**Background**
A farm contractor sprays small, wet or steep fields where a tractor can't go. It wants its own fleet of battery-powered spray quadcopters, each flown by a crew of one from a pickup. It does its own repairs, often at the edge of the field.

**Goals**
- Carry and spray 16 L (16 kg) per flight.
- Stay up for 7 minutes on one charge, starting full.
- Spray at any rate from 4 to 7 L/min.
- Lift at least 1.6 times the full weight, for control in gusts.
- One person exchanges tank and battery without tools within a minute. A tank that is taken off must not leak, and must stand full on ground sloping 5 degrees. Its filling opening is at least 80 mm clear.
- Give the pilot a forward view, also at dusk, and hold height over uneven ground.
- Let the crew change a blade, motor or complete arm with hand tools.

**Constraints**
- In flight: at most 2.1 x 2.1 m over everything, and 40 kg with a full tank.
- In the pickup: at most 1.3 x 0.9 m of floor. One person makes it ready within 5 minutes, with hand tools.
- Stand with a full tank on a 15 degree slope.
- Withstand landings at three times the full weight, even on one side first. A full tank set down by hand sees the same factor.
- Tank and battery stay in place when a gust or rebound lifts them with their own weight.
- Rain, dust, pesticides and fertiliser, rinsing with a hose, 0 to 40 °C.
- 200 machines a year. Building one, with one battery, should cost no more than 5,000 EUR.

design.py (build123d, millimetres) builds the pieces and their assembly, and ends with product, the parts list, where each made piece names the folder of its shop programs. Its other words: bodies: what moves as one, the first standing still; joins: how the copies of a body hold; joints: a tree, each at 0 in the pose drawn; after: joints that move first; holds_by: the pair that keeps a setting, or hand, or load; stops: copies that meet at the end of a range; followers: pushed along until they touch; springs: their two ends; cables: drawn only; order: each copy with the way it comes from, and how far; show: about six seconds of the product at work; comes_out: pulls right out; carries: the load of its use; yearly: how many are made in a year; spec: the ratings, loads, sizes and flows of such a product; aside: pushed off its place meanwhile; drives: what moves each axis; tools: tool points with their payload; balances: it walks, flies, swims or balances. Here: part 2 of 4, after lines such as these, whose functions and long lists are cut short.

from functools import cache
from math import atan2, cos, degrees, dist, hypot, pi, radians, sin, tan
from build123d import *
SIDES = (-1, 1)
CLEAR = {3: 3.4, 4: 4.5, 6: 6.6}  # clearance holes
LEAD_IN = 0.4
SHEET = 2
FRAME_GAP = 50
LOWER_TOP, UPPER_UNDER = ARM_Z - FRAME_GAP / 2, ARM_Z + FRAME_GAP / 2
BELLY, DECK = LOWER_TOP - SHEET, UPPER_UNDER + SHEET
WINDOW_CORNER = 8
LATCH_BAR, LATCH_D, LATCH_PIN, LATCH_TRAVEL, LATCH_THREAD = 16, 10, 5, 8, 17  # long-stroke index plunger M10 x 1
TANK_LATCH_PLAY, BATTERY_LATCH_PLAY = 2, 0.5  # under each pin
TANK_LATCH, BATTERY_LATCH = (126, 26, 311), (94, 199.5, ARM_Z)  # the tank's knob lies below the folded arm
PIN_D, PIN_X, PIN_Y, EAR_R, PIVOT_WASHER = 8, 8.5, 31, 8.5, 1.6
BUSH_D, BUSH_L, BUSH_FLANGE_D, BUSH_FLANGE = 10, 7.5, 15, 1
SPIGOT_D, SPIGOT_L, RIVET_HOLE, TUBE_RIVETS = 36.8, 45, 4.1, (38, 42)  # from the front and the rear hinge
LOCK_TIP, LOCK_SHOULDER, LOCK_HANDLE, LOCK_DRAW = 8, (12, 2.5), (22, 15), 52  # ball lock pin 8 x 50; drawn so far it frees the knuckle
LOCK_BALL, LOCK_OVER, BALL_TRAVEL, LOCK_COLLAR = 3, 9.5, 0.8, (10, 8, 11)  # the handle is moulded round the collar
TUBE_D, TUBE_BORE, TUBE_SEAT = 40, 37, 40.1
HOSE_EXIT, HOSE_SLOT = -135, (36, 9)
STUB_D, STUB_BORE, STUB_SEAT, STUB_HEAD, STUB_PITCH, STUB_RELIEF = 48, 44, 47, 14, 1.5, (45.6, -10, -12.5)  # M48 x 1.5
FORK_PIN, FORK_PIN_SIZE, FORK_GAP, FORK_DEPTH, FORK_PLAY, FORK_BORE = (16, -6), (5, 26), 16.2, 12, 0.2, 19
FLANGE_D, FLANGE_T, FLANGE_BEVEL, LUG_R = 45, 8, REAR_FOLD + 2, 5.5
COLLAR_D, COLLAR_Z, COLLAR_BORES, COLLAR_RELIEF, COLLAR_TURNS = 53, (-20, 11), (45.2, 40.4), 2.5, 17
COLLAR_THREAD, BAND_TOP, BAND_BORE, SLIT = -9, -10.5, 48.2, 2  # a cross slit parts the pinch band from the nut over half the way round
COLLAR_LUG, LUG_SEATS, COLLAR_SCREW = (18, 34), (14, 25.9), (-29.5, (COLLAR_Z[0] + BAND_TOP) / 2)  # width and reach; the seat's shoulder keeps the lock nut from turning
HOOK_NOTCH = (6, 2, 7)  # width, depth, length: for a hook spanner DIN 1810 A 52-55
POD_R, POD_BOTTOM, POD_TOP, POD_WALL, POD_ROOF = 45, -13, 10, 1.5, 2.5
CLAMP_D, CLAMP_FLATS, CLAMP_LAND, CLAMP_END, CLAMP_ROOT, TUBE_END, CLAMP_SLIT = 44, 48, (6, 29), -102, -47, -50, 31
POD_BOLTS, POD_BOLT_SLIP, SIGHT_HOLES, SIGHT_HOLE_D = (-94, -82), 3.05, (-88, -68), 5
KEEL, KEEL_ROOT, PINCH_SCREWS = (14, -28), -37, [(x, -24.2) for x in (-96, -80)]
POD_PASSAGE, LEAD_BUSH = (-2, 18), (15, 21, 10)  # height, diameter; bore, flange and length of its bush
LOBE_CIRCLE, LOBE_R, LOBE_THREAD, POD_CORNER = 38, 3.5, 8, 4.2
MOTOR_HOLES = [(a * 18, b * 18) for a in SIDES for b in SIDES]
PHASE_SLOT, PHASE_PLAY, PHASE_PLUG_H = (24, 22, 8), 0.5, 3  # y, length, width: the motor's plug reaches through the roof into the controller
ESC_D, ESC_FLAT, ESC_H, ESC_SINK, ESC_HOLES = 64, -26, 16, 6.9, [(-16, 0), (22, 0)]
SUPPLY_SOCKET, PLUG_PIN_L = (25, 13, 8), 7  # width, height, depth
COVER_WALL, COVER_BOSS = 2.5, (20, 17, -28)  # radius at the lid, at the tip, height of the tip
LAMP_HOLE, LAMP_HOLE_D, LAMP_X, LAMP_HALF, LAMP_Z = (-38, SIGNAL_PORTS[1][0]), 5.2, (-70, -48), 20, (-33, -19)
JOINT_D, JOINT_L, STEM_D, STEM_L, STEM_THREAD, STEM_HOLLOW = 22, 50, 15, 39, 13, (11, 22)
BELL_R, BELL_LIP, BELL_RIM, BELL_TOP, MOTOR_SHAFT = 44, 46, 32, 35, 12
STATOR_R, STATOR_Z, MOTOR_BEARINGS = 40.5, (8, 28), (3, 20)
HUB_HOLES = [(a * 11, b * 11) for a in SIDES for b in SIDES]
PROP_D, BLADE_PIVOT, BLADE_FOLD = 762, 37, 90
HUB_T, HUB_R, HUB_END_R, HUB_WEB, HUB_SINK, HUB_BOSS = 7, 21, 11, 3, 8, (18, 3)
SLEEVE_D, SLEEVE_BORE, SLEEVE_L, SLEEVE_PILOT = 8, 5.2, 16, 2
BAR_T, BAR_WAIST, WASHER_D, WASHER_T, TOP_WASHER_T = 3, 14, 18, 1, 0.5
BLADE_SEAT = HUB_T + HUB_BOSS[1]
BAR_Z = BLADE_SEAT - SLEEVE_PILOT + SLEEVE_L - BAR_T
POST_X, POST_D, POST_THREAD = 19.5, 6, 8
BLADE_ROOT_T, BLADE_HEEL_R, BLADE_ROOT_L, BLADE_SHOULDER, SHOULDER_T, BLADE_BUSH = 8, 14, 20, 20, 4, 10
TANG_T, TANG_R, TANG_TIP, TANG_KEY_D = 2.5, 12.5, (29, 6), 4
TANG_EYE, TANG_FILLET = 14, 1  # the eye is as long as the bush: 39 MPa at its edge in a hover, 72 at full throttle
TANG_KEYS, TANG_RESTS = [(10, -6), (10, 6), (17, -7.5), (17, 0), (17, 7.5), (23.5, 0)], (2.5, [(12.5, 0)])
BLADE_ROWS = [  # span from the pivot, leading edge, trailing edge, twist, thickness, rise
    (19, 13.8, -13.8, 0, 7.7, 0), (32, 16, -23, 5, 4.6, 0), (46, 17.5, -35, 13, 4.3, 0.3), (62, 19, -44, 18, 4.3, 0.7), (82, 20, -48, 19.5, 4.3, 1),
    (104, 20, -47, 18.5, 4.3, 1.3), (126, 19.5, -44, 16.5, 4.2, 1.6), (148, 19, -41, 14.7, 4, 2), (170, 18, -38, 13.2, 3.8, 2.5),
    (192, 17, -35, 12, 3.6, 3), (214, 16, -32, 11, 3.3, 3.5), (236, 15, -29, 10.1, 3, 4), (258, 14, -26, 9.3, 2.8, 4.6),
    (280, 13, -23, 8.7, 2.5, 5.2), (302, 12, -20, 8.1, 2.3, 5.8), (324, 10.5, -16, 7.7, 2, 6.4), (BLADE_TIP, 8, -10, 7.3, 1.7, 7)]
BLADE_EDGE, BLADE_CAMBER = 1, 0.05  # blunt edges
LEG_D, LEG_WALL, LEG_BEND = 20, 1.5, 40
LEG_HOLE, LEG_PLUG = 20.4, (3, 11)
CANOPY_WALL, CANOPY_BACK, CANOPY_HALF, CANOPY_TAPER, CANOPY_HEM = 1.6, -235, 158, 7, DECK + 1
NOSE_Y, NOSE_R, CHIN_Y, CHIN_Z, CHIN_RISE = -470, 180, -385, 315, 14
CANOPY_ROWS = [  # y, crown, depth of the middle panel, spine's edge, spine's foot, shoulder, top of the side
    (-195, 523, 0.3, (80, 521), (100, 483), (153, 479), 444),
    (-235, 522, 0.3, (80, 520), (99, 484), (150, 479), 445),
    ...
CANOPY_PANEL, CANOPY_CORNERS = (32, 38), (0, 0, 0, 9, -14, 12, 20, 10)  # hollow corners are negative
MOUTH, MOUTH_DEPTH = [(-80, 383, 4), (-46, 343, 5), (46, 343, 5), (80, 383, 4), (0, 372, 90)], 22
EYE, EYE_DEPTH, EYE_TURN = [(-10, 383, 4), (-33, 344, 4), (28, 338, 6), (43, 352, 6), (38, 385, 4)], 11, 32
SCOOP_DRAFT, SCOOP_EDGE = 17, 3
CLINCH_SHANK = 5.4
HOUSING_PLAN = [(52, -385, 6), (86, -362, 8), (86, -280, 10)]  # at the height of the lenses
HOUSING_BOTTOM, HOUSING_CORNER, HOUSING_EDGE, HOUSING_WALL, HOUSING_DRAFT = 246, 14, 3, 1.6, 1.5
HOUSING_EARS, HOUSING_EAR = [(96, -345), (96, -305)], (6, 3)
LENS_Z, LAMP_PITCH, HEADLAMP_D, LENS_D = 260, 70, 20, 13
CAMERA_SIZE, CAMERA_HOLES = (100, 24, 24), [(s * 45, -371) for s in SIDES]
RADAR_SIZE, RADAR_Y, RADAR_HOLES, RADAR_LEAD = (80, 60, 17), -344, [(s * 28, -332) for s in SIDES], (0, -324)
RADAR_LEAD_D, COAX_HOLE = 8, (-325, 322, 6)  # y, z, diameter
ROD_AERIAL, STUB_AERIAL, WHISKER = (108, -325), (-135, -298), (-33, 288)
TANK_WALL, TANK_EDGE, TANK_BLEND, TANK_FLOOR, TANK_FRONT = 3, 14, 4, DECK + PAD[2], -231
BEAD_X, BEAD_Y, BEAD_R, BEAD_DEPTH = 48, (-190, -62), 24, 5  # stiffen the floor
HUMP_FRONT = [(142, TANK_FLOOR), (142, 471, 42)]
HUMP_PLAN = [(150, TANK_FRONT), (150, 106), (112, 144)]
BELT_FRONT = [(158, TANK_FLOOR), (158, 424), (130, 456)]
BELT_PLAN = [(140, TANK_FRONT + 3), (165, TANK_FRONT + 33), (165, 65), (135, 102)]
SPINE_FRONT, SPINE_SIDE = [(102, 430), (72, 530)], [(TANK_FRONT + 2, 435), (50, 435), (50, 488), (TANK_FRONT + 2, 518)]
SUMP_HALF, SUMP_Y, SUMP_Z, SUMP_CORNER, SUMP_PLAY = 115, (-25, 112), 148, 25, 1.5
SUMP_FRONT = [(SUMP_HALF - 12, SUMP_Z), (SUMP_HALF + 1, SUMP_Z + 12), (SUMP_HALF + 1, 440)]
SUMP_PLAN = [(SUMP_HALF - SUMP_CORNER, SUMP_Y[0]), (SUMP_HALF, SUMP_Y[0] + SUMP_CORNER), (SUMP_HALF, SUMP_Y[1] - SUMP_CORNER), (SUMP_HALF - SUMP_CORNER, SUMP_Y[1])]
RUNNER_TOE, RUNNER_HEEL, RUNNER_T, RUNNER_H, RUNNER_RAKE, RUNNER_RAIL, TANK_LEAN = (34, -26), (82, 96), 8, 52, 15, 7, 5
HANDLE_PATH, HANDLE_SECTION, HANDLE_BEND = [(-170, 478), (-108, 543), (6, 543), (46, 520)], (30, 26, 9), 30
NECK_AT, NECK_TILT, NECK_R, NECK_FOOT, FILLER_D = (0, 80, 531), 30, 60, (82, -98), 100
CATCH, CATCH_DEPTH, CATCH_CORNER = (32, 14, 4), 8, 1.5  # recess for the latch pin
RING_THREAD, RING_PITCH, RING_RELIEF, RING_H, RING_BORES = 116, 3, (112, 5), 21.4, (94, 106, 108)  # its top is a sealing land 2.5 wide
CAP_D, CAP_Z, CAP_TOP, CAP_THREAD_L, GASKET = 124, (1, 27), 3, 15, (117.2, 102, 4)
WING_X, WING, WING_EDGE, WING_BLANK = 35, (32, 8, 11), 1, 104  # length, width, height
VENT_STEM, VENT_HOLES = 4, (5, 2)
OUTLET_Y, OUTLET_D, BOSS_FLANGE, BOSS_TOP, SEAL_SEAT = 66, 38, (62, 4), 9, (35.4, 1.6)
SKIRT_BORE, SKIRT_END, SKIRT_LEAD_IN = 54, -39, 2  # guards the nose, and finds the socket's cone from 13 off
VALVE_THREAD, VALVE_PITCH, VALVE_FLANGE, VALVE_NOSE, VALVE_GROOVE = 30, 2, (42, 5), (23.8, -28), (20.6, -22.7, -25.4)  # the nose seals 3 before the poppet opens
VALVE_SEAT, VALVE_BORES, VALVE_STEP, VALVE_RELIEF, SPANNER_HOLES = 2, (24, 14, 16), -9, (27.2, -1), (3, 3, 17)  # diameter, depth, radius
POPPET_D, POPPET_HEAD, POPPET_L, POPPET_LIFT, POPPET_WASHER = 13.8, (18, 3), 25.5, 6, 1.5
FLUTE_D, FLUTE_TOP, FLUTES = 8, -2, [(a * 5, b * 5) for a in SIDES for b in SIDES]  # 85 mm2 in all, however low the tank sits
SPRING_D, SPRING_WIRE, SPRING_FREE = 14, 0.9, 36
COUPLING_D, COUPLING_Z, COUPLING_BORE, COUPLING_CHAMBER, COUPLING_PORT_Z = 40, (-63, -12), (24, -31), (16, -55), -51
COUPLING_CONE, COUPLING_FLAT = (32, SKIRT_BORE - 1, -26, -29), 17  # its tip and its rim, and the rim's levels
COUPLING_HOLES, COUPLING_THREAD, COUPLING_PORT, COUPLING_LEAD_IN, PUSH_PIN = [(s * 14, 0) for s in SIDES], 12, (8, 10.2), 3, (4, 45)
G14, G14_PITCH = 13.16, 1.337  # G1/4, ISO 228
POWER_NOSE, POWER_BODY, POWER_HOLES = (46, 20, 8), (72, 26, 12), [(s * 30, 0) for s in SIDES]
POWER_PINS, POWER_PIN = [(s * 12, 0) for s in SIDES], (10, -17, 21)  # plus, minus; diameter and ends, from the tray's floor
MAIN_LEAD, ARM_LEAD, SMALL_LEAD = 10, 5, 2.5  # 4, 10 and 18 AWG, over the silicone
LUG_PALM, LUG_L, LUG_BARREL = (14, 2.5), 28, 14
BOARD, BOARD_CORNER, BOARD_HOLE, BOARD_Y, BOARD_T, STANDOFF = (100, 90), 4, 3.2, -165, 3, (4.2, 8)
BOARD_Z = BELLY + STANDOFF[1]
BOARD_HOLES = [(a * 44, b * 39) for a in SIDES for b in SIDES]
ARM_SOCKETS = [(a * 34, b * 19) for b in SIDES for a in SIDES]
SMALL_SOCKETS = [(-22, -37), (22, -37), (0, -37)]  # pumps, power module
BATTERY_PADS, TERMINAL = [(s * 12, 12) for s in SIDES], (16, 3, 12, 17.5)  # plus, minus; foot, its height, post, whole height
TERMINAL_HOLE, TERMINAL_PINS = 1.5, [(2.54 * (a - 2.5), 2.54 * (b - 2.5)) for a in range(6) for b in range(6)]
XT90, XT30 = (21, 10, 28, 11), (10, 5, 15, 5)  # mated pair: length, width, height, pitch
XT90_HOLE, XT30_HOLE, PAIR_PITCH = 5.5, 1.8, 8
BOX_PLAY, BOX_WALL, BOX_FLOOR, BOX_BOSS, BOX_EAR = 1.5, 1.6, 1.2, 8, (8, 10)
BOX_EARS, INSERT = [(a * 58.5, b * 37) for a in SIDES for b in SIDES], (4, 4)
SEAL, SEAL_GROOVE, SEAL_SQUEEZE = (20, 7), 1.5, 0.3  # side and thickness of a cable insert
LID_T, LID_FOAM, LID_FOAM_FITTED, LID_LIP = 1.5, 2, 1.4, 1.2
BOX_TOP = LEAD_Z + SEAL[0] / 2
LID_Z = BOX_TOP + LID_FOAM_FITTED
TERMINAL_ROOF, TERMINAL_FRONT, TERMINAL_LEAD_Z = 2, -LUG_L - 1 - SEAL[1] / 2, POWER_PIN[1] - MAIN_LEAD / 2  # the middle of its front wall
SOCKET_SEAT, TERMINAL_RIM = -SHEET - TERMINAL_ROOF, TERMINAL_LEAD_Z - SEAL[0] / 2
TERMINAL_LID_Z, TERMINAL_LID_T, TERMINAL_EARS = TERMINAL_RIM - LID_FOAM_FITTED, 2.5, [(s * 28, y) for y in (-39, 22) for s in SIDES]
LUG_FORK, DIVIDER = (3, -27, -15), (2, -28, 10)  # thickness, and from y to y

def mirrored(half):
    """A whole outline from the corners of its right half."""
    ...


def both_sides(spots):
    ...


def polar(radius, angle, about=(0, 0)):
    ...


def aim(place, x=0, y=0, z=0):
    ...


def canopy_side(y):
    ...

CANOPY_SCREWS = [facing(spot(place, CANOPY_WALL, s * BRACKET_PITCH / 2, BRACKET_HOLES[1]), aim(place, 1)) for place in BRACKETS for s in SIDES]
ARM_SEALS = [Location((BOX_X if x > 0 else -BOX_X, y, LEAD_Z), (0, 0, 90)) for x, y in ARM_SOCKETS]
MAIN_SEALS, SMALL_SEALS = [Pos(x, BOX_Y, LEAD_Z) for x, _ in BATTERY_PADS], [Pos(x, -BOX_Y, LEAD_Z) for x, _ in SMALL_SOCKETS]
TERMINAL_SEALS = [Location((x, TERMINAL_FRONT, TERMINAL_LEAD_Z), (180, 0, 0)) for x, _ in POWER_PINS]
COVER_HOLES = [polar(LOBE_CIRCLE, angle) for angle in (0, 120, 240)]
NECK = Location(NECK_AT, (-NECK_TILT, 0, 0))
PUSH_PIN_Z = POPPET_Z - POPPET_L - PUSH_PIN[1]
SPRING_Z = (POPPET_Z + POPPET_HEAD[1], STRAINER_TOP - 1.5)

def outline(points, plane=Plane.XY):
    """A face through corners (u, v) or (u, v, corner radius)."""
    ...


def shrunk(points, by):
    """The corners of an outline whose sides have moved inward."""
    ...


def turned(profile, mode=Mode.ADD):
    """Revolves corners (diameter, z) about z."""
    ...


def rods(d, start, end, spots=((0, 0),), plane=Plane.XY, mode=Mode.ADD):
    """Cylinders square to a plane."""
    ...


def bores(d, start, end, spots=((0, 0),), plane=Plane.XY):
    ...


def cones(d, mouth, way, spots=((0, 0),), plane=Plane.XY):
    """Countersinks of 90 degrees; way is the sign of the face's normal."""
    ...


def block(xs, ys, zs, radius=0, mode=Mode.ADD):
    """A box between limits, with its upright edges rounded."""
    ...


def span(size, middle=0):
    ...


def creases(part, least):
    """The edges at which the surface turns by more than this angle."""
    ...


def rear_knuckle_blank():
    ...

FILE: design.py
def rear_knuckle_sides():
    """Seen along the pivot: through the lug, and beside it, where a bevel lets the flange swing."""
    (y, z), edge, end = FORK_PIN, STUB_D / 2, FLANGE_T + SPIGOT_L
    crease = y + z * tan(radians(FLANGE_BEVEL / 2))
    with BuildSketch() as lug:
        add(outline([(-edge, end), (-edge, 0), (y - LUG_R, 0, 4.2), (y - LUG_R, z), polar(LUG_R, -20, FORK_PIN), (edge, 0), (edge, end)]))
        with Locations(FORK_PIN):
            Circle(LUG_R)
    return Plane.YZ * lug.face(), outline([(-edge, end), (-edge, 0), (crease, 0), (edge, (edge - crease) * tan(radians(FLANGE_BEVEL))), (edge, end)], Plane.YZ)


def make_rear_knuckle():
    """Bonded and riveted into the tube; the collar bears on its flange."""
    blank, (lug, flange) = rear_knuckle_blank(), rear_knuckle_sides()
    with BuildPart() as knuckle:
        extrude(flange, amount=STUB_D, both=True)
        extrude(lug, amount=(FORK_GAP - FORK_PLAY) / 2, both=True)
        add(blank, mode=Mode.INTERSECT)
        bores(FORK_PIN_SIZE[0] + FORK_PLAY, -STUB_D, STUB_D, [FORK_PIN], Plane.YZ)
        bores(RIVET_HOLE, -STUB_D, STUB_D, [(0, TUBE_RIVETS[1])], Plane.XZ)
    return knuckle.part


def collar_sketch():
    """The pinch band; its lugs point to -x."""
    with BuildSketch() as ring:
        Circle(COLLAR_D / 2)
        add(outline([(0, -COLLAR_LUG[0] / 2), (0, COLLAR_LUG[0] / 2), (-COLLAR_LUG[1], COLLAR_LUG[0] / 2, 1.5), (-COLLAR_LUG[1], -COLLAR_LUG[0] / 2, 1.5)]))
        fillet(ring.vertices().filter_by(lambda v: abs(hypot(v.X, v.Y) - COLLAR_D / 2) < 0.01 and v.X < 0), 4.2)
    return ring.face()


def collar_blank():
    face, (mouth, top), (guide, neck) = collar_sketch(), COLLAR_Z, COLLAR_BORES
    with BuildPart() as collar:
        rods(COLLAR_D, mouth, top)
        extrude(Pos(0, 0, mouth) * face, amount=BAND_TOP - mouth, dir=(0, 0, 1))
        turned([(0, mouth), (BAND_BORE + 2 * LEAD_IN, mouth), (BAND_BORE, mouth + LEAD_IN), (BAND_BORE, COLLAR_THREAD - (BAND_BORE - STUB_D) / 2), (STUB_D, COLLAR_THREAD),
                (STUB_D, COLLAR_RELIEF), (guide, COLLAR_RELIEF), (guide, FLANGE_T), (neck, FLANGE_T), (neck, top), (0, top)], Mode.SUBTRACT)
    return collar.part


def make_arm_collar():
    """A closed union nut, M48 x 1.5, greased: 45 N m draw the faces together with 7.5 kN, and they stay shut to 100 N m. Its pinch band grips the plain stub, and only keeps it from turning."""
    blank, (mouth, top), (width, depth, length) = collar_blank(), COLLAR_Z, HOOK_NOTCH
    with BuildPart() as collar:
        add(blank)
        block((-COLLAR_D, 0), span(2 * COLLAR_D), (BAND_TOP, COLLAR_THREAD), mode=Mode.SUBTRACT)
        block((-COLLAR_D, 0), span(SLIT), (mouth, BAND_TOP), mode=Mode.SUBTRACT)
        bores(CLEAR[4], *span(COLLAR_LUG[0]), [COLLAR_SCREW], Plane.XZ)
        for s in SIDES:
            block((-COLLAR_D, -LUG_SEATS[1]), sorted((s * LUG_SEATS[0] / 2, s * COLLAR_D)), (mouth, BAND_TOP), mode=Mode.SUBTRACT)
            with BuildSketch(Plane.XZ.offset(s * (COLLAR_D - depth) / 2)):
                with Locations((0, top)):
                    SlotOverall(2 * length, width, rotation=90)
            extrude(amount=depth / 2, both=True, mode=Mode.SUBTRACT)
    return collar.part


@cache
def clamp_section():
    """Round the tube, with a land on each side for the bolts and a keel for the pinch screws."""
    land, foot = CLAMP_LAND
    with BuildSketch() as section:
        Circle(CLAMP_D / 2)
        add(outline(mirrored([polar(CLAMP_D / 2, foot), (CLAMP_FLATS / 2, land / 2), (CLAMP_FLATS / 2, -land / 2), polar(CLAMP_D / 2, -foot)])))
        add(outline(mirrored([polar(CLAMP_D / 2, KEEL_ROOT), (KEEL[0] / 2, KEEL[1], 2)])))
    return section.face()


def phase_slot(start, end, play=0, mode=Mode.ADD):
    """The outline of the motor's plug, between two levels."""
    y, length, width = PHASE_SLOT
    with BuildSketch() as slot:
        SlotOverall(length - play, width - play)
    extrude(Pos(0, y, start) * slot.face(), amount=end - start, mode=mode)


def make_motor_pod():
    """A cup for the speed controller, with the motor on its roof. Its slit clamp grips the tube; four short bolts fit holes in the tube's wall and keep the motor upright."""
    ceiling = POD_TOP - POD_ROOF
    with BuildPart() as pod:
        with BuildSketch(Plane.XY.offset(POD_BOTTOM)) as plan:
            Circle(POD_R)
            Rectangle(-CLAMP_ROOT, CLAMP_FLATS, align=(Align.MAX, Align.CENTER))
            fillet(plan.vertices().filter_by(lambda v: CLAMP_ROOT + 1 < v.X < 0), 8.5)
        extrude(amount=POD_TOP - POD_BOTTOM)
        extrude(Plane.YZ.offset(CLAMP_END) * clamp_section(), amount=CLAMP_ROOT - CLAMP_END, dir=(1, 0, 0))
        with BuildSketch(Plane.XY.offset(POD_BOTTOM)) as room:
            Circle(POD_R - POD_WALL)
            with PolarLocations(LOBE_CIRCLE + LOBE_R, len(COVER_HOLES)):
                SlotCenterToCenter(2 * LOBE_R, 2 * LOBE_R, mode=Mode.SUBTRACT)
            fillet(room.vertices().filter_by(lambda v: hypot(v.X, v.Y) > POD_R - POD_WALL - 0.01), POD_CORNER)
        extrude(amount=ceiling - POD_BOTTOM, mode=Mode.SUBTRACT)
        bores(TUBE_SEAT, CLAMP_END, TUBE_END, plane=Plane.YZ)
        cones(TUBE_SEAT + 2 * LEAD_IN, CLAMP_END, -1, plane=Plane.YZ)
        bores(POD_PASSAGE[1], TUBE_END, -LOBE_CIRCLE + 2, [(0, POD_PASSAGE[0])], Plane.YZ)
        with BuildSketch():
            with Locations((CLAMP_END, 0)):
                SlotOverall(2 * CLAMP_SLIT, SLIT)
        extrude(amount=-CLAMP_D, mode=Mode.SUBTRACT)
        block((CLAMP_END + CLAMP_SLIT, CLAMP_ROOT), span(CLAMP_FLATS), (KEEL[1], -CLAMP_D / 2), mode=Mode.SUBTRACT)
        bores(3, -CLAMP_D, CLAMP_D, [(x, 0) for x in POD_BOLTS], Plane.XZ)
        bores(3, -CLAMP_D, 0, PINCH_SCREWS, Plane.XZ)
        bores(CLEAR[3], 0, CLAMP_D, PINCH_SCREWS, Plane.XZ)
        bores(6, KEEL[0] / 2 - 1, CLAMP_D, PINCH_SCREWS, Plane.XZ)
        bores(SIGHT_HOLE_D, 0, CLAMP_D, [(x, 0) for x in SIGHT_HOLES])
        bores(CLEAR[4], ceiling, POD_TOP, MOTOR_HOLES)
        bores(CLEAR[3], ceiling, POD_TOP, ESC_HOLES)
        cones(ESC_SINK, POD_TOP, 1, ESC_HOLES)
        phase_slot(ceiling, POD_TOP, mode=Mode.SUBTRACT)
        bores(3, POD_BOTTOM, POD_BOTTOM + LOBE_THREAD, COVER_HOLES)
    return pod.part


def cover_profile():
    """The pod cover's section, (diameter, z): first its outside, then its inside."""
    top, tip, under = POD_BOTTOM, COVER_BOSS[2], POD_BOTTOM - COVER_WALL
    outside = [(2 * POD_R, top), (2 * POD_R - 0.2, under, 1.5), (2 * COVER_BOSS[0], under, 1.5), (2 * COVER_BOSS[1], tip, 3.5), (0, tip)]
    inside = [(0, tip + COVER_WALL), (2 * COVER_BOSS[1] - 4, tip + COVER_WALL, 1.2), (2 * COVER_BOSS[0] - 4, top, 3.5)]
    return outside, inside


def cover_blank():
    """As it leaves the mould, with the sprue where the stud's hole will be."""
    outside, inside = cover_profile()
    with BuildPart() as cover:
        turned(outside + inside)
        bores(CLEAR[3], COVER_BOSS[2], POD_BOTTOM, COVER_HOLES)
        bores(LAMP_HOLE_D, COVER_BOSS[2], POD_BOTTOM, [LAMP_HOLE])
    return cover.part


def make_pod_cover():
    blank = cover_blank()
    with BuildPart() as cover:
        add(blank)
        bores(CLEAR[6], COVER_BOSS[2], POD_BOTTOM)
    return cover.part


def make_drop_stem():
    with BuildPart() as stem:
        rods(STEM_D - 0.05, 0, STEM_L)
        chamfer(stem.edges().filter_by(GeomType.CIRCLE), 0.6)
        bores(6, STEM_L - STEM_THREAD, STEM_L)
        bores(STEM_HOLLOW[0], 0, STEM_HOLLOW[1])
    return stem.part


# Propeller

def make_propeller_hub():
    """Its two posts carry the clamp bar and stop the blades; each boss pilots a blade's sleeve."""
    pivots, posts = both_sides([(BLADE_PIVOT, 0)]), both_sides([(POST_X, 0)])
    with BuildPart() as hub:
        with BuildSketch() as plan:
            Circle(HUB_R)
            SlotCenterToCenter(2 * BLADE_PIVOT, 2 * HUB_END_R)
            fillet(plan.vertices().filter_by(lambda v: abs(hypot(v.X, v.Y) - HUB_R) < 0.01), 6)
        extrude(amount=HUB_T)
        rods(POST_D, HUB_T, BAR_Z, posts)
        rods(HUB_BOSS[0], HUB_T, BLADE_SEAT, pivots)
        bores(MOTOR_SHAFT, 0, HUB_T)
        cones(MOTOR_SHAFT + 2 * LEAD_IN, 0, -1)
        bores(CLEAR[4], 0, HUB_T, HUB_HOLES)
        bores(HUB_SINK, HUB_WEB, HUB_T, HUB_HOLES)
        bores(SLEEVE_D, BLADE_SEAT - SLEEVE_PILOT, BLADE_SEAT, pivots)
        bores(5, 0, BLADE_SEAT, pivots)
        bores(3, BAR_Z - POST_THREAD, BAR_Z, posts)
    return hub.part


def make_blade_sleeve():
    """Takes the blade's pull into hub and clamp bar; the pivot screw is tightened on it, and leaves the blade free."""
    with BuildPart() as sleeve:
        rods(SLEEVE_D - 0.02, 0, SLEEVE_L)
        chamfer(sleeve.edges().filter_by(GeomType.CIRCLE), 0.2)
        bores(SLEEVE_BORE, 0, SLEEVE_L)
    return sleeve.part


def make_clamp_bar():
    with BuildPart() as bar:
        with BuildSketch() as plan:
            Rectangle(2 * BLADE_PIVOT, BAR_WAIST)
            with Locations(*both_sides([(BLADE_PIVOT, 0)])):
                Circle(HUB_END_R)
            fillet(plan.vertices().filter_by(lambda v: abs(v.X) < BLADE_PIVOT), 8)
        extrude(amount=BAR_T)
        bores(SLEEVE_D, 0, BAR_T, both_sides([(BLADE_PIVOT, 0)]))
        bores(CLEAR[3], 0, BAR_T, both_sides([(POST_X, 0)]))
    return bar.part


def blade_line(row, skin, hand=1):
    """Points across the blade from the leading edge: its back (skin 1), camber line (0) or face (-1)."""
    x, lead, trail, twist, thick, rise = row
    edge, camber = (BLADE_EDGE, BLADE_CAMBER * (lead - trail)) if twist else (thick - 1.4, 0)
    points = []
    for t in (0, 0.04, 0.12, 0.28, 0.5, 0.75, 1):
        y = lead + (trail - lead) * t
        half = edge / 2 + (thick - edge) / 2 * t ** 0.6 * (1 - t) / 0.347
        points.append(Vector(x, hand * y, rise + y * tan(radians(twist)) + camber * (4 * t * (1 - t) - 0.8) + skin * half))
    return points


def blade_curve(points):
    return Edge.make_spline(points, parameters=[0, 0.06, 0.15, 0.31, 0.52, 0.76, 1])


@cache
def make_blade_tang():
    """The eye of a blade, which holds the bush over its whole length; the nylon that is moulded round it keys into its holes."""
    with BuildPart() as tang:
        with BuildSketch():
            Circle(TANG_R)
            side = [(0, TANG_R), (BLADE_ROOT_L - 1, TANG_R, 4), (*TANG_TIP, 4)]
            add(outline([*side, *[(p[0], -p[1], *p[2:]) for p in reversed(side)]]))
            with Locations(*TANG_KEYS):
                Circle(TANG_KEY_D / 2, mode=Mode.SUBTRACT)
        extrude(amount=TANG_T / 2, both=True)
        rods(TANG_EYE, *span(BLADE_ROOT_T))
        fillet(tang.edges().filter_by(GeomType.CIRCLE).filter_by(lambda e: abs(e.radius - TANG_EYE / 2) < 0.01 and abs(e.arc_center.Z) < TANG_T), TANG_FILLET)
        bores(BLADE_BUSH, *span(BLADE_ROOT_T))
    return tang.part


@cache
def blade_body(hand):
    """Aerofoil sections on a flat root, whose shoulders meet a post of the hub."""
    sections = []
    for row in BLADE_ROWS:
        back, face = blade_line(row, 1, hand), blade_line(row, -1, hand)
        sections.append(Face(Wire([blade_curve(back), Edge.make_line(back[-1], face[-1]), blade_curve(face).reversed(), Edge.make_line(face[0], back[0])])))
    with BuildPart() as part:
        with BuildSketch():
            Circle(BLADE_HEEL_R)
            Rectangle(BLADE_ROOT_L, 2 * BLADE_HEEL_R, align=(Align.MIN, Align.CENTER))
        extrude(amount=BLADE_ROOT_T / 2, both=True, taper=0.7)
        with BuildSketch():
            with Locations((POST_D / 2, 0)):
                Rectangle(BLADE_ROOT_L - POST_D, 2 * BLADE_SHOULDER, align=(Align.MIN, Align.CENTER))
        extrude(amount=SHOULDER_T / 2, both=True, taper=0.7)
        loft(sections)
        bores(BLADE_BUSH, -BLADE_ROOT_T, BLADE_ROOT_T)
        for s in SIDES:
            bores(TANG_RESTS[0], s * TANG_T / 2, s * BLADE_ROOT_T, TANG_RESTS[1])
    return part.part


def blade(hand):
    body, tang = blade_body(hand), make_blade_tang()
    with BuildPart() as part:
        add(body)
        add(tang, mode=Mode.SUBTRACT)
    return part.part


def make_ccw_blade():
    return blade(1)


def make_cw_blade():
    return blade(-1)


# Canopy and camera housing

def canopy_sections(inset):
    """Faces across y, each corner moved in along the surface's normal."""
    grid = []
    for y, crown, sunk, spine, foot, shoulder, side in CANOPY_ROWS:
        ridge = crown - (crown - spine[1]) / 4
        half = [(0, crown - sunk), (CANOPY_PANEL[0], ridge - sunk), (CANOPY_PANEL[1], ridge), spine, foot, shoulder, (canopy_side(y), side), (canopy_side(y), 270 - y / 20)]
        grid.append([Vector(x, y, z) for x, z in mirrored(half)])
    radii, faces = [*CANOPY_CORNERS, *CANOPY_CORNERS[:0:-1]], []
    for k, row in enumerate(grid):
        first, corners = min(max(k - 1, 0), len(grid) - 3), []
        for i, p in enumerate(row):
            a, b, c = (r[i] for r in grid[first:first + 3])
            along = (c - a) / 2 + (a - b * 2 + c) * (k - first - 1)
            m, n = (along.cross(e).normalized() for e in (p - row[i - 1], row[(i + 1) % len(row)] - p))
            mitre = (m + n) / (1 + m.dot(n))
            q = p - (mitre - along * (mitre.Y / along.Y)) * inset
            corners.append((q.X, q.Z, radii[i] and abs(radii[i] - inset)))
        faces.append(outline(corners, Plane.XZ.offset(-row[0].Y)))
    return faces


def scoop(corners, depth, turn, inset):
    """A drafted recess in the nose, turned about the nose's axis."""
    slope, about = tan(radians(SCOOP_DRAFT)), Location((0, NOSE_Y + NOSE_R, 0), (0, 0, turn))
    rims = [(d, d * slope - inset * hypot(1, slope)) for d in (-10, depth + inset)]
    with BuildPart() as recess:
        loft([about * outline([(*p[:2], r[2] + inset) for p, r in zip(shrunk(corners, by), corners)], Plane.XZ.offset(NOSE_R - d)) for d, by in rims], ruled=True)
    return recess.part


@cache
def canopy_body(inset):
    with BuildPart() as body:
        loft(canopy_sections(inset))
        with BuildSketch():
            with Locations((0, NOSE_Y + NOSE_R)):
                Circle(NOSE_R - inset)
                Rectangle(2 * (NOSE_R - inset), NOSE_R, align=(Align.CENTER, Align.MIN))
        extrude(amount=600, mode=Mode.INTERSECT)
        eye = scoop(EYE, EYE_DEPTH, EYE_TURN, inset)
        add([scoop(MOUTH, MOUTH_DEPTH, 0, inset), eye, eye.mirror(Plane.YZ)], mode=Mode.SUBTRACT)
        fillet([e for wire in max(body.faces().filter_by(GeomType.CYLINDER), key=lambda f: f.area).inner_wires() for e in wire.edges()], SCOOP_EDGE - inset)
    return body.part


def make_canopy():
    rise = tan(radians(CHIN_RISE))
    kept = [(CANOPY_BACK, 600), (NOSE_Y - 20, 600), (NOSE_Y - 20, CHIN_Z - 20 * rise), (CHIN_Y, CHIN_Z + (CHIN_Y - NOSE_Y) * rise), (CHIN_Y, CANOPY_HEM), (CANOPY_BACK, CANOPY_HEM)]
    with BuildPart() as canopy:
        add(canopy_body(0))
        add(canopy_body(CANOPY_WALL), mode=Mode.SUBTRACT)
        extrude(outline(kept, Plane.YZ), amount=200, both=True, mode=Mode.INTERSECT)
        with Locations(*CANOPY_SCREWS):
            Cylinder(CLEAR[4] / 2, 4 * CANOPY_WALL, mode=Mode.SUBTRACT)
    return canopy.part


def housing_flare(z):
    return (z - LENS_Z) * tan(radians(HOUSING_DRAFT))


@cache
def housing_body(inset):
    levels, half = (HOUSING_BOTTOM - 1, BELLY + inset), HOUSING_PLAN[1][0] + 0.5
    with BuildPart() as body:
        loft([outline(shrunk(mirrored(HOUSING_PLAN), inset - housing_flare(z)), Plane.XY.offset(z)) for z in levels], ruled=True)
        front = [(half + housing_flare(HOUSING_BOTTOM), HOUSING_BOTTOM, HOUSING_CORNER), (half + housing_flare(DECK), DECK)]
        extrude(outline(shrunk(mirrored(front), inset), Plane.XZ), amount=500, mode=Mode.INTERSECT)
        fillet([e for e in creases(body, 20) if e.center().Z < BELLY - 1], HOUSING_EDGE - inset)
    return body.part


def housing_windows(mode=Mode.SUBTRACT, reach=2):
    """Lamps, lens and wire aerial look through the front wall."""
    front = -HOUSING_PLAN[0][1]
    for d, spots in ((HEADLAMP_D + 0.6, both_sides([(LAMP_PITCH / 2, LENS_Z)])), (LENS_D + 0.6, [(0, LENS_Z)]), (5.2, [WHISKER])):
        rods(d, front - HOUSING_WALL - 1, front + reach, spots, Plane.XZ, mode)


def housing_blank():
    """As it leaves the mould."""
    outside, inside = housing_body(0), housing_body(HOUSING_WALL)
    with BuildPart() as housing:
        add(outside)
        with BuildSketch(Plane.XY.offset(BELLY)):
            with Locations(*[(0, y) for _, y in HOUSING_EARS]):
                SlotCenterToCenter(2 * HOUSING_EARS[0][0], 2 * HOUSING_EAR[0])
        extrude(amount=-HOUSING_EAR[1])
        add(inside, mode=Mode.SUBTRACT)
        bores(CLEAR[4], BELLY - HOUSING_EAR[1], BELLY, both_sides(HOUSING_EARS))
        housing_windows()
    return housing.part


def make_camera_housing():
    blank = housing_blank()
    with BuildPart() as housing:
        add(blank)
        bores(CLEAR[3], HOUSING_BOTTOM, HOUSING_BOTTOM + HOUSING_WALL, CAMERA_HOLES + RADAR_HOLES)
        bores(RADAR_LEAD_D, HOUSING_BOTTOM, HOUSING_BOTTOM + HOUSING_WALL, [RADAR_LEAD])
        bores(COAX_HOLE[2], -HOUSING_EARS[0][0], HOUSING_EARS[0][0], [COAX_HOLE[:2]], Plane.YZ)
    return housing.part


# Tank

def tank_block(front, plan, side, inset):
    """A rounded block from its outlines seen from the front and from above or the side."""
    with BuildPart() as part:
        extrude(outline(shrunk(mirrored(front), inset), Plane.XZ), amount=300, both=True)
        if plan:
            extrude(outline(shrunk(mirrored(plan), inset)), amount=600, mode=Mode.INTERSECT)
        else:
            extrude(outline(shrunk(side, inset), Plane.YZ), amount=200, both=True, mode=Mode.INTERSECT)
        fillet(creases(part, 2.5), TANK_EDGE - inset)
    return part.part


def tank_catch(inset):
    with BuildPart() as recess:
        with BuildSketch(Plane.YZ.offset(SUMP_HALF - CATCH_DEPTH - inset)):
            with Locations((TANK_LATCH[1], TANK_LATCH[2] - LATCH_PIN / 2 - TANK_LATCH_PLAY + CATCH[1] / 2)):
                RectangleRounded(CATCH[0] + 2 * inset, CATCH[1] + 2 * inset, CATCH[2] + inset)
        extrude(amount=2 * CATCH_DEPTH)
        fillet(recess.faces().sort_by(Axis.X)[0].edges(), CATCH_CORNER + inset)
    return recess.part


def tank_bead(inset):
    r, (front, back) = BEAD_R + inset, BEAD_Y
    with BuildPart() as bead:
        with BuildSketch(Plane.XY):
            with Locations((0, (front + back) / 2)):
                SlotCenterToCenter(back - front, 2 * r, rotation=90)
            split(bisect_by=Plane.YZ)
        revolve(axis=Axis.Y)
    return bead.part

@cache
def tank_body(inset):
    with BuildPart() as body:
        add(tank_block(HUMP_FRONT, HUMP_PLAN, None, inset))
        add(tank_block(BELT_FRONT, BELT_PLAN, None, inset))
        add(tank_block(SPINE_FRONT, None, SPINE_SIDE, inset))
        add(tank_block(SUMP_FRONT, SUMP_PLAN, None, inset))
        neck = shrunk([(-10, NECK_FOOT[1]), NECK_FOOT, (NECK_R, 0, 6), (-10, 0)], inset)
        revolve(NECK * outline([(0, neck[0][1]), *neck[1:3], (0, -inset)], Plane.XZ), axis=Axis(NECK_AT, aim(NECK, z=1)))
        with BuildLine(Plane.YZ) as handle:
            FilletPolyline(*HANDLE_PATH, radius=HANDLE_BEND)
        with BuildSketch(Plane(handle.line @ 0, x_dir=(1, 0, 0), z_dir=handle.line % 0)):
            RectangleRounded(HANDLE_SECTION[0] - 2 * inset, HANDLE_SECTION[1] - 2 * inset, HANDLE_SECTION[2] - inset)
        sweep()
        fillet(creases(body, 45), TANK_BLEND + inset)
        add(tank_catch(inset), mode=Mode.SUBTRACT)
        with Locations(*both_sides([(BEAD_X, 0, TANK_FLOOR + BEAD_DEPTH - BEAD_R)])):
            add(tank_bead(inset), mode=Mode.SUBTRACT)
    return body.part


def make_tank():
    with BuildPart() as tank:
        add(tank_body(0))
        add(tank_body(TANK_WALL), mode=Mode.SUBTRACT)
        bores(FILLER_D, -2 * TANK_WALL, 1, plane=Plane(NECK))
        bores(OUTLET_D, SUMP_Z - 1, SUMP_Z + 2 * TANK_WALL, [(0, OUTLET_Y)])
    return tank.part


def make_tank_runner():
    """Welded under the sump, with its sole below the outlet's skirt; x runs from toe to heel."""
    length, rise = dist(RUNNER_TOE, RUNNER_HEEL), (RUNNER_HEEL[1] - RUNNER_TOE[1]) * tan(radians(TANK_LEAN))
    side = [(0, -RUNNER_H, 2), (length, rise - RUNNER_H, 2), (length, 0), (RUNNER_RAKE, 0)]
    frame, inside = outline(side), outline(shrunk([p[:2] for p in side], RUNNER_RAIL))
    with BuildSketch() as windows:
        add(inside)
        with Locations((length / 2, 0)):
            Rectangle(RUNNER_RAIL, 2 * RUNNER_H, mode=Mode.SUBTRACT)
        fillet(windows.vertices(), WINDOW_CORNER)
    with BuildPart() as runner:
        with BuildSketch():
            add(frame)
            add(windows.sketch, mode=Mode.SUBTRACT)
        extrude(amount=RUNNER_T / 2, both=True)
    return runner.part


def make_filler_ring():
    """Spin-welded into the neck; M116 x 3 for the cap."""
    pilot, (relief, land) = FILLER_D - 0.3, RING_RELIEF
    with BuildPart() as ring:
        turned([(RING_BORES[0], -TANK_WALL), (pilot - 1, -TANK_WALL), (pilot, 0.5 - TANK_WALL), (pilot, 0), (relief, 0), (relief, land), (RING_THREAD, land), (RING_THREAD, RING_H - 1.5),
                (RING_THREAD - 3, RING_H), (RING_BORES[2], RING_H), (RING_BORES[1], RING_H - 1), (RING_BORES[1], 9), (RING_BORES[0], 3)])
    return ring.part


def cap_blank():
    """As turned, with a disc on top from which the wings are milled."""
    (rim, top), crown = CAP_Z, CAP_Z[1] + WING[2]
    with BuildPart() as cap:
        turned([(RING_THREAD + 2, rim), (CAP_D - 1, rim), (CAP_D, rim + 0.5), (CAP_D, top, 4), (WING_BLANK, top), (WING_BLANK, crown), (0, crown), (0, top - CAP_TOP), (RING_THREAD + 1, top - CAP_TOP),
                (RING_THREAD + 1, rim + CAP_THREAD_L), (RING_THREAD, rim + CAP_THREAD_L), (RING_THREAD, rim + 1)])
    return cap.part


def make_filler_cap():
    """Thumb and fingers turn it by two wings; 3 N m close it."""
    blank, top = cap_blank(), CAP_Z[1]
    with BuildPart() as cap:
        add(blank)
        with BuildSketch(Plane.XY.offset(top)):
            Circle(CAP_D / 2)
            with Locations(*both_sides([(WING_X, 0)])):
                SlotOverall(*WING[:2], mode=Mode.SUBTRACT)
        extrude(amount=WING[2], mode=Mode.SUBTRACT)
        chamfer(cap.edges().group_by(Axis.Z)[-1], WING_EDGE)
        bores(VENT_STEM, top - CAP_TOP, top)
        bores(VENT_HOLES[1], top - CAP_TOP, top, both_sides([(VENT_HOLES[0], 0)]))
    return cap.part


def make_cap_gasket():
    """Closed-cell FKM sponge; 80 N squeeze it by 35 %."""
    with BuildPart() as gasket:
        rods(GASKET[0], -GASKET[2], 0)
        bores(GASKET[1], -GASKET[2], 0)
    return gasket.part


def make_outlet_boss():
    """Spin-welded into the sump's floor; M30 x 2 for the valve, whose nose stands inside the skirt."""
    pilot, under = OUTLET_D - 0.3, -BOSS_FLANGE[1]
    with BuildPart() as boss:
        turned([(SEAL_SEAT[0], under), (SKIRT_BORE, under), (SKIRT_BORE, SKIRT_END + SKIRT_LEAD_IN), (SKIRT_BORE + 2 * SKIRT_LEAD_IN, SKIRT_END), (BOSS_FLANGE[0], SKIRT_END), (BOSS_FLANGE[0], 0),
                (pilot, 0), (pilot, BOSS_TOP - 0.5), (pilot - 1, BOSS_TOP), (VALVE_THREAD, BOSS_TOP), (VALVE_THREAD, under + SEAL_SEAT[1]), (SEAL_SEAT[0], under + SEAL_SEAT[1])])
    return boss.part


def make_valve_body():
    face, (nose, tip), (groove, upper, lower) = -BOSS_FLANGE[1], VALVE_NOSE, VALVE_GROOVE
    back, (cup, guide, way) = face - VALVE_FLANGE[1], VALVE_BORES
    with BuildPart() as body:
        turned([(cup, BOSS_TOP), (VALVE_THREAD - 2, BOSS_TOP), (VALVE_THREAD, BOSS_TOP - 1), (VALVE_THREAD, VALVE_RELIEF[1]), VALVE_RELIEF, (VALVE_RELIEF[0], face),
                (VALVE_FLANGE[0], face), (VALVE_FLANGE[0], back), (nose, back), (nose, upper), (groove, upper), (groove, lower), (nose, lower), (nose, tip + 1), (nose - 2, tip),
                (way, tip), (way, VALVE_STEP), (guide, VALVE_STEP), (guide, VALVE_SEAT), (cup, VALVE_SEAT)])
        bores(SPANNER_HOLES[0], back, back + SPANNER_HOLES[1], both_sides([(SPANNER_HOLES[2], 0)]))
    return body.part


def poppet_blank():
    with BuildPart() as poppet:
        turned([(0, -POPPET_L), (POPPET_D - 1, -POPPET_L), (POPPET_D, 0.5 - POPPET_L), (POPPET_D, 0), (POPPET_HEAD[0], 0), (POPPET_HEAD[0], POPPET_HEAD[1]), (0, POPPET_HEAD[1])])
    return poppet.part


def make_poppet():
    """The liquid runs down the four flutes of its stem while the head is off the seat."""
    blank = poppet_blank()
    with BuildPart() as poppet:
        add(blank)
        bores(FLUTE_D, -POPPET_L, FLUTE_TOP, FLUTES)
    return poppet.part


def make_poppet_washer():
    with BuildPart() as washer:
        rods(POPPET_HEAD[0], -POPPET_WASHER, 0)
        bores(POPPET_D - 0.3, -POPPET_WASHER, 0)
    return washer.part


def make_valve_spring():
    with BuildPart() as spring:
        rods(SPRING_D, 0, SPRING_Z[1] - SPRING_Z[0])
        bores(SPRING_D - 2 * SPRING_WIRE, 0, SPRING_Z[1] - SPRING_Z[0])
    return spring.part


def socket_blank():
    (bottom, top), (tip, rim, upper, lower), (bore, step), (chamber, floor) = COUPLING_Z, COUPLING_CONE, COUPLING_BORE, COUPLING_CHAMBER
    with BuildPart() as socket:
        turned([(0, bottom), (COUPLING_D, bottom), (COUPLING_D, lower), (rim, lower), (rim, upper), (tip, top), (bore + 2 * COUPLING_LEAD_IN, top), (bore, top - COUPLING_LEAD_IN), (bore, step),
                (chamber, step), (chamber, floor), (PUSH_PIN[0], floor), (PUSH_PIN[0], PUSH_PIN_Z), (0, PUSH_PIN_Z)])
    return socket.part


def make_tank_socket():
    """Its cone centres the tank's skirt. It takes the valve's nose, with 3 to spare under it; its pin lifts the poppet as the tank comes down."""
    blank, bottom, port = socket_blank(), COUPLING_Z[0], [(0, COUPLING_PORT_Z)]
    with BuildPart() as socket:
        add(blank)
        block(span(COUPLING_D), (-COUPLING_D, -COUPLING_FLAT), (bottom, SKIRT_END), mode=Mode.SUBTRACT)
        bores(G14, COUPLING_FLAT - COUPLING_PORT[1], COUPLING_FLAT, port, Plane.XZ)
        bores(COUPLING_PORT[0], PUSH_PIN[0], COUPLING_FLAT, port, Plane.XZ)
        bores(4, bottom, bottom + COUPLING_THREAD, COUPLING_HOLES)
    return socket.part


# Power board and its box

def make_power_board():
    with BuildPart() as board:
        block(span(BOARD[0]), span(BOARD[1]), (0, BOARD_T), BOARD_CORNER)
        bores(BOARD_HOLE, 0, BOARD_T, BOARD_HOLES)
        bores(TERMINAL_HOLE, 0, BOARD_T, [(x + u, y + v) for x, y in BATTERY_PADS for u, v in TERMINAL_PINS])
        bores(XT90_HOLE, 0, BOARD_T, [(x, y + s * XT90[3] / 2) for x, y in ARM_SOCKETS for s in SIDES])
        bores(XT30_HOLE, 0, BOARD_T, [(x + s * XT30[3] / 2, y) for x, y in SMALL_SOCKETS for s in SIDES])
    return board.part


def round_board(margin, zs, mode=Mode.ADD):
    """A block that stands so far beyond the board all round."""
    block(span(BOARD[0] + 2 * margin), span(BOARD[1] + 2 * margin), zs, BOARD_CORNER + margin, mode)


def make_board_box():
    """Bedded in sealant on the lower plate, and held down by the board. Each lead leaves through an insert in a slot of its rim."""
    (ear, deep), slot = BOX_EAR, SEAL[0] - 2 * SEAL_GROOVE
    with BuildPart() as box:
        round_board(BOX_PLAY + BOX_WALL, (LOWER_TOP, BOX_TOP))
        for x, y in BOX_EARS:
            block(sorted((0, x)), span(ear, y), (BOX_TOP - deep, BOX_TOP))
        rods(ear, BOX_TOP - deep, LID_Z, BOX_EARS)
        round_board(BOX_PLAY, (LOWER_TOP + BOX_FLOOR, BOX_TOP), Mode.SUBTRACT)
        rods(BOX_BOSS, LOWER_TOP, BOARD_Z, BOARD_HOLES)
        bores(STANDOFF[0] + 0.5, LOWER_TOP, BOARD_Z, BOARD_HOLES)
        bores(INSERT[0], LID_Z - INSERT[1] - 2, LID_Z, BOX_EARS)
        with Locations(*ARM_SEALS, *MAIN_SEALS, *SMALL_SEALS):
            with Locations((0, 0, SEAL_GROOVE)):
                Box(slot, SEAL[1], SEAL[0], mode=Mode.SUBTRACT)
    return box.part


def make_box_lid():
    with BuildPart() as lid:
        round_board(BOX_PLAY + BOX_WALL + LID_LIP, (0, LID_T))
        with BuildSketch():
            with Locations(*[(0, y) for x, y in BOX_EARS if x > 0]):
                SlotCenterToCenter(2 * BOX_EARS[-1][0], BOX_EAR[0] + 1)
        extrude(amount=LID_T)
        bores(CLEAR[3], 0, LID_T, BOX_EARS)
    return lid.part


def make_lid_gasket():
    with BuildPart() as gasket:
        round_board(BOX_PLAY + BOX_WALL + LID_LIP, (0, LID_FOAM))
        round_board(BOX_PLAY - LID_LIP, (0, LID_FOAM), Mode.SUBTRACT)
    return gasket.part


def round_terminals(margin, zs, mode=Mode.ADD):
    """A block that stands so far beyond the battery's socket and its lugs all round."""
    front = TERMINAL_FRONT + BOX_WALL / 2 + BOX_PLAY
    block(span(POWER_BODY[0] + 2 * margin), (front - margin, POWER_BODY[1] / 2 + margin), zs, BOARD_CORNER + margin, mode)


def make_terminal_box():
    """Its roof is bedded in sealant between the tray and the battery's socket. A fork keeps each lug from turning, and each lead leaves through an insert."""
    (ear, deep), slot = BOX_EAR, SEAL[0] - 2 * SEAL_GROOVE
    with BuildPart() as box:
        round_terminals(BOX_PLAY + BOX_WALL, (TERMINAL_RIM, -SHEET))
        for x, y in TERMINAL_EARS:
            block(span(ear, x), sorted((0, y)), (TERMINAL_RIM, TERMINAL_RIM + deep))
        rods(ear, TERMINAL_LID_Z, TERMINAL_RIM + deep, TERMINAL_EARS)
        round_terminals(BOX_PLAY, (TERMINAL_RIM, SOCKET_SEAT), Mode.SUBTRACT)
        for x, _ in POWER_PINS:
            for s in SIDES:
                block(span(LUG_FORK[0], x + s * (MAIN_LEAD + LUG_FORK[0]) / 2), LUG_FORK[1:], (TERMINAL_LEAD_Z - MAIN_LEAD / 2, SOCKET_SEAT))
        block(span(POWER_NOSE[0] + 0.6), span(POWER_NOSE[1] + 0.6), (SOCKET_SEAT, -SHEET), 3, Mode.SUBTRACT)
        bores(CLEAR[4], SOCKET_SEAT, -SHEET, POWER_HOLES)
        bores(INSERT[0], TERMINAL_LID_Z, TERMINAL_LID_Z + INSERT[1] + 2, TERMINAL_EARS)
        with Locations(*TERMINAL_SEALS):
            with Locations((0, 0, SEAL_GROOVE)):
                Box(slot, SEAL[1], SEAL[0], mode=Mode.SUBTRACT)
    return box.part


def make_terminal_lid():
    """Its divider stands between plus and minus."""
    under, (thick, front, back) = TERMINAL_LID_Z - TERMINAL_LID_T, DIVIDER
    with BuildPart() as lid:
        round_terminals(BOX_PLAY + BOX_WALL + LID_LIP, (under, TERMINAL_LID_Z))
        for x, y in TERMINAL_EARS:
            block(span(BOX_EAR[0] + 1, x), sorted((0, y)), (under, TERMINAL_LID_Z))
        rods(BOX_EAR[0] + 1, under, TERMINAL_LID_Z, TERMINAL_EARS)
        block(span(thick), (front, back), (TERMINAL_LID_Z, SOCKET_SEAT - POWER_BODY[2] - 0.5))
        bores(CLEAR[3], under, TERMINAL_LID_Z, TERMINAL_EARS)
    return lid.part


def make_terminal_gasket():
    with BuildPart() as gasket:
        round_terminals(BOX_PLAY + BOX_WALL + LID_LIP, (0, LID_FOAM))
        round_terminals(BOX_PLAY - LID_LIP, (0, LID_FOAM), Mode.SUBTRACT)
    return gasket.part


# Standard parts

BUTTON_HEADS, CAP_HEADS, NUTS = {3: (5.7, 1.65, 2), 4: (7.6, 2.2, 2.5), 5: (9.5, 2.75, 3), 6: (10.5, 3.3, 4)}, {3: (5.5, 3, 2.5), 4: (7, 4, 3)}, {4: (7, 3.2, 5), 6: (10, 5.2, 7)}


def hexagon(across, start, end, mode=Mode.ADD, plane=Plane.XY):
    extrude(plane.offset(start) * outline([polar(across / 2 / cos(radians(30)), 60 * k) for k in range(6)]), amount=end - start, dir=plane.z_dir, mode=mode)


@cache
def make_screw(standard, d, length):
    tip = [(0, -length), (0.78 * d, -length), (d, 0.12 * d - length)]
    with BuildPart() as screw:
        if standard == "ISO7380":
            head, high, key = BUTTON_HEADS[d]
            turned([*tip, (d, 0), (head, 0), (head, 0.15 * high), (0.8 * head, 0.7 * high, 0.5 * d), (1.25 * key, high), (0, high)])
        elif standard == "ISO4762":
            head, high, key = CAP_HEADS[d]
            turned([*tip, (d, 0), (head, 0), (head, 0.9 * high), (0.9 * head, high), (0, high)])
        else:
            high, key = 0, 2
            turned([*tip, (d, -0.62 * d), (2.24 * d, 0), (0, 0)])
        hexagon(key, high - 0.35 * d, high, Mode.SUBTRACT)
    return screw.part


@cache
def make_lock_nut(d):
    across, flats, high = NUTS[d]
    with BuildPart() as nut:
        hexagon(across, 0, flats)
        turned([(0, flats), (0.94 * across, flats), (0.94 * across, high - 0.6), (0.8 * across, high), (0, high)])
        bores(d, 0, high)
    return nut.part


def make_ring(outside, bore, thick):
    """Washers, inserts, standoffs and bearings."""
    with BuildPart() as ring:
        rods(outside, 0, thick)
        bores(bore, 0, thick)
    return ring.part


def make_o_ring(bore, cord):
    with BuildPart() as ring:
        Torus((bore + cord) / 2, cord / 2)
    return ring.part


def make_clinch_nut():
    with BuildPart() as nut:
        turned([(4, -0.9), (CLINCH_SHANK, -0.9), (CLINCH_SHANK, 0), (7.9, 0), (7.9, 2), (4, 2)])
    return nut.part


def make_pin(d, length, wall=0):
    """A grooved pin or, with a wall, a spring pin, as driven in."""
    with BuildPart() as pin:
        rods(d, *span(length))
        chamfer(pin.edges().filter_by(GeomType.CIRCLE), 0.3)
        if wall:
            bores(d - 2 * wall, *span(length))
    return pin.part


def make_blind_rivet(grip):
    """As set: swollen to fill its hole, with the mandrel's head in its blind end."""
    with BuildPart() as rivet:
        turned([(0, 1.7), (3.5, 1.7), (8, 0.6), (8, 0), (RIVET_HOLE, 0), (RIVET_HOLE, -grip), (5.8, -grip - 1), (5.8, -grip - 2), (4, -grip - 4, 1), (0, -grip - 4)])
    return rivet.part


def make_leg_plug():
    """Its three ribs are 0.8 larger than the tube's bore."""
    (head, depth), bore = LEG_PLUG, LEG_D - 2 * LEG_WALL
    ribs = [corner for z in (-3, -6, -9) for corner in ((bore - 2, z), (bore + 0.8, z), (bore + 0.8, z - 0.6), (bore - 2, z - 1.5))]
    with BuildPart() as plug:
        turned([(0, head), (LEG_D, head, 1.5), (LEG_D, 0), (bore - 2, 0), *ribs, (bore - 2, -depth), (bore - 5, -depth), (bore - 5, 0), (0, 0)])
    return plug.part


def make_shoulder_screw(d, length, thread, reach, neck, head, high, key):
    with BuildPart() as screw:
        turned([(0, -reach), (thread - 1.2, -reach), (thread, 0.6 - reach), (thread, -neck), (0.77 * thread, -neck), (0.77 * thread, 0), (d - 0.5, 0), (d, 0.25), (d, length),
                (head, length), (head, length + high - 0.5), (head - 1, length + high), (0, length + high)])
        hexagon(key, length + 0.4 * high, length + high, Mode.SUBTRACT)
    return screw.part


def make_hinge_bush():
    low = BUSH_FLANGE - BUSH_L
    with BuildPart() as bush:
        turned([(PIN_D, low), (BUSH_D - 0.9, low), (BUSH_D, low + 0.8), (BUSH_D, 0), (BUSH_FLANGE_D, 0), (BUSH_FLANGE_D, BUSH_FLANGE), (PIN_D + 0.6, BUSH_FLANGE), (PIN_D, BUSH_FLANGE - 0.3)])
    return bush.part


def make_grommet(groove, bore, flange):
    with BuildPart() as grommet:
        turned([(bore, 2), (flange, 2, 0.8), (flange, 0), (groove, 0), (groove, -SHEET), (flange, -SHEET), (flange, -SHEET - 2, 0.8), (bore, -SHEET - 2)])
    return grommet.part


def make_lead_bush():
    """Lines the hole between tube and pod, in which it is 0.4 tight."""
    (bore, flange, length), seat = LEAD_BUSH, POD_PASSAGE[1] + 0.4
    with BuildPart() as bush:
        turned([(bore, 1.5, 0.6), (flange, 1.5, 0.6), (flange, 0), (seat, 0), (seat, 1 - length), (seat - 1.4, -length), (bore, -length)])
    return bush.part


def make_cable_insert(d, pitch=0):
    """Slit to take leads that have their plugs on; its groove slides down a slot in the wall."""
    (side, thick), waist = SEAL, SEAL[0] - 2 * SEAL_GROOVE + 2 * SEAL_SQUEEZE
    with BuildPart() as insert:
        Box(side, thick, side)
        block(span(side), span(BOX_WALL), span(side), mode=Mode.SUBTRACT)
        block(span(waist), span(BOX_WALL), (-waist / 2, side / 2))
        bores(d, *span(thick), {(s * pitch / 2, 0) for s in SIDES}, Plane.XZ)
    return insert.part


def make_cable_lug():
    """Crimped on its lead, which leaves along x."""
    (width, thick), axis = LUG_PALM, [(0, MAIN_LEAD / 2)]
    with BuildPart() as lug:
        rods(width, 0, thick)
        block((0, LUG_L - LUG_BARREL + 2), span(MAIN_LEAD - 2), (0, thick))
        rods(MAIN_LEAD - 0.5, LUG_L - LUG_BARREL, LUG_L, axis, Plane.YZ)
        bores(6.4, 0, thick)
    return lug.part


def make_round_plug(pin, d, length):
    """Soldered on its lead, which leaves along z."""
    with BuildPart() as plug:
        turned([(0, -PLUG_PIN_L), (pin - 1.2, -PLUG_PIN_L), (pin, 0.6 - PLUG_PIN_L), (pin, 0), (d, 0), (d, length, 0.8), (0, length)])
    return plug.part


def make_board_terminal():
    """Stands on 36 pins that are soldered into the board."""
    foot, low, post, high = TERMINAL
    with BuildPart() as terminal:
        block(span(foot), span(foot), (0, low))
        rods(post, low, high)
        bores(6, low + 2, high)
    return terminal.part


def make_plunger_body():
    with BuildPart() as body:
        turned([(0, -LATCH_THREAD), (8.8, -LATCH_THREAD), (10, 0.6 - LATCH_THREAD), (10, 0), (0, 0)])
        hexagon(13, 0, 6)
        bores(LATCH_PIN + 0.06, -LATCH_THREAD, 6)
    return body.part


def make_plunger_pin():
    tip = -LATCH_THREAD - LATCH_TRAVEL
    with BuildPart() as pin:
        turned([(0, tip), (LATCH_PIN - 0.8, tip), (LATCH_PIN, tip + 0.4), (LATCH_PIN, 6.3), (13, 6.3), (13, 13, 4), (21, 18, 1.5), (21, 22.5, 2), (10, 26.3, 5), (0, 26.3)])
    return pin.part


def make_lock_pin():
    """Two balls hold it in until the button in its handle is pressed."""
    end, top = -FRAME_GAP - LOCK_TIP, LOCK_SHOULDER[1] + LOCK_HANDLE[1]
    with BuildPart() as pin:
        turned([(0, end), (PIN_D - 2.4, end), (PIN_D - 0.05, end + 1.2), (PIN_D - 0.05, 0), (LOCK_SHOULDER[0], 0), LOCK_SHOULDER, (PIN_D, LOCK_SHOULDER[1]), (PIN_D, top + 4, 0.6), (0, top + 4)])
        rods(*LOCK_COLLAR)
        bores(LOCK_BALL + 0.05, -PIN_D, PIN_D, [(0, -FRAME_GAP - LOCK_BALL / 2)], Plane.YZ)
    return pin.part


def make_lock_ball():
    with BuildPart() as ball:
        Sphere(LOCK_BALL / 2)
    return ball.part


def make_lock_handle():
    (d, high), foot = LOCK_HANDLE, LOCK_SHOULDER[1]
    with BuildPart() as handle:
        turned([(PIN_D, foot), (d, foot, 1.5), (d, foot + high, 1.5), (PIN_D, foot + high)])
        bores(*LOCK_COLLAR)
    return handle.part


def make_buffer(d, length, thread, stud):
    """Rubber between two plates: a stud on top, and below a tapped hole or, on the long one, a second stud."""
    with BuildPart() as buffer:
        rods(d, -length, 0)
        chamfer(buffer.edges().filter_by(GeomType.CIRCLE), 0.6)
        rods(thread, 0, stud)
        if length > d:
            rods(thread, -length - stud, -length)
        else:
            bores(thread, -length, thread + 0.5 - length)
    return buffer.part


def make_elbow(tube, body, high, reach, collar):
    """Push-in elbow with a G1/4 stud; the tube goes in from +x."""
    across = Plane.YZ
    with BuildPart() as elbow:
        rods(G14, -7, 0)
        hexagon(16, 0, 5.5)
        rods(body, 5.5, high + body / 2)
        fillet(elbow.faces().sort_by(Axis.Z)[-1].edges(), 3)
        rods(body - 0.6, 0, reach - collar, [(0, high)], across)
        rods(tube + 4, 0, reach, [(0, high)], across)
        bores(0.7 * tube, -7, high + 0.4 * tube)
        bores(0.6 * tube, 0, reach, [(0, high)], across)
        bores(tube + 0.2, 6, reach, [(0, high)], across)
    return elbow.part


def make_hose_fitting():
    with BuildPart() as fitting:
        rods(G14, -7, 0)
        hexagon(17, 0, 5.5)
        rods(16.8, 5.5, 21)
        rods(14, 21, 24)
        bores(7.5, -7, 24)
        bores(10.2, 3, 24)
    return fitting.part


# Units as sold

def make_arm_tube(reach, start, rivets):
    """Carbon tube, cut and drilled to order, all its cross holes in one setting; x as at the hinge."""
    with BuildPart() as tube:
        rods(TUBE_D, start, reach + TUBE_END, plane=Plane.YZ)
        bores(TUBE_BORE, start, reach, plane=Plane.YZ)
        bores(RIVET_HOLE, -TUBE_D, TUBE_D, [(rivets, 0)], Plane.XZ)
        bores(POD_BOLT_SLIP, -TUBE_D, TUBE_D, [(reach + x, 0) for x in POD_BOLTS], Plane.XZ)
        with BuildSketch():
            with Locations((reach + HOSE_EXIT, 0)):
                SlotOverall(*HOSE_SLOT)
        extrude(amount=-TUBE_D, mode=Mode.SUBTRACT)
    return tube.part


def make_motor_base():
    with BuildPart() as base:
        turned([(24, 0), (82, 0), (82, 2.5), (62, 2.5), (62, 6.5), (30, 6.5), (30, 26), (24, 26), (24, 20), (21, 20), (21, 9), (24, 9)])
        bores(4, 0, 6.5, MOTOR_HOLES)
        phase_slot(0, STATOR_Z[0], mode=Mode.SUBTRACT)
    return base.part
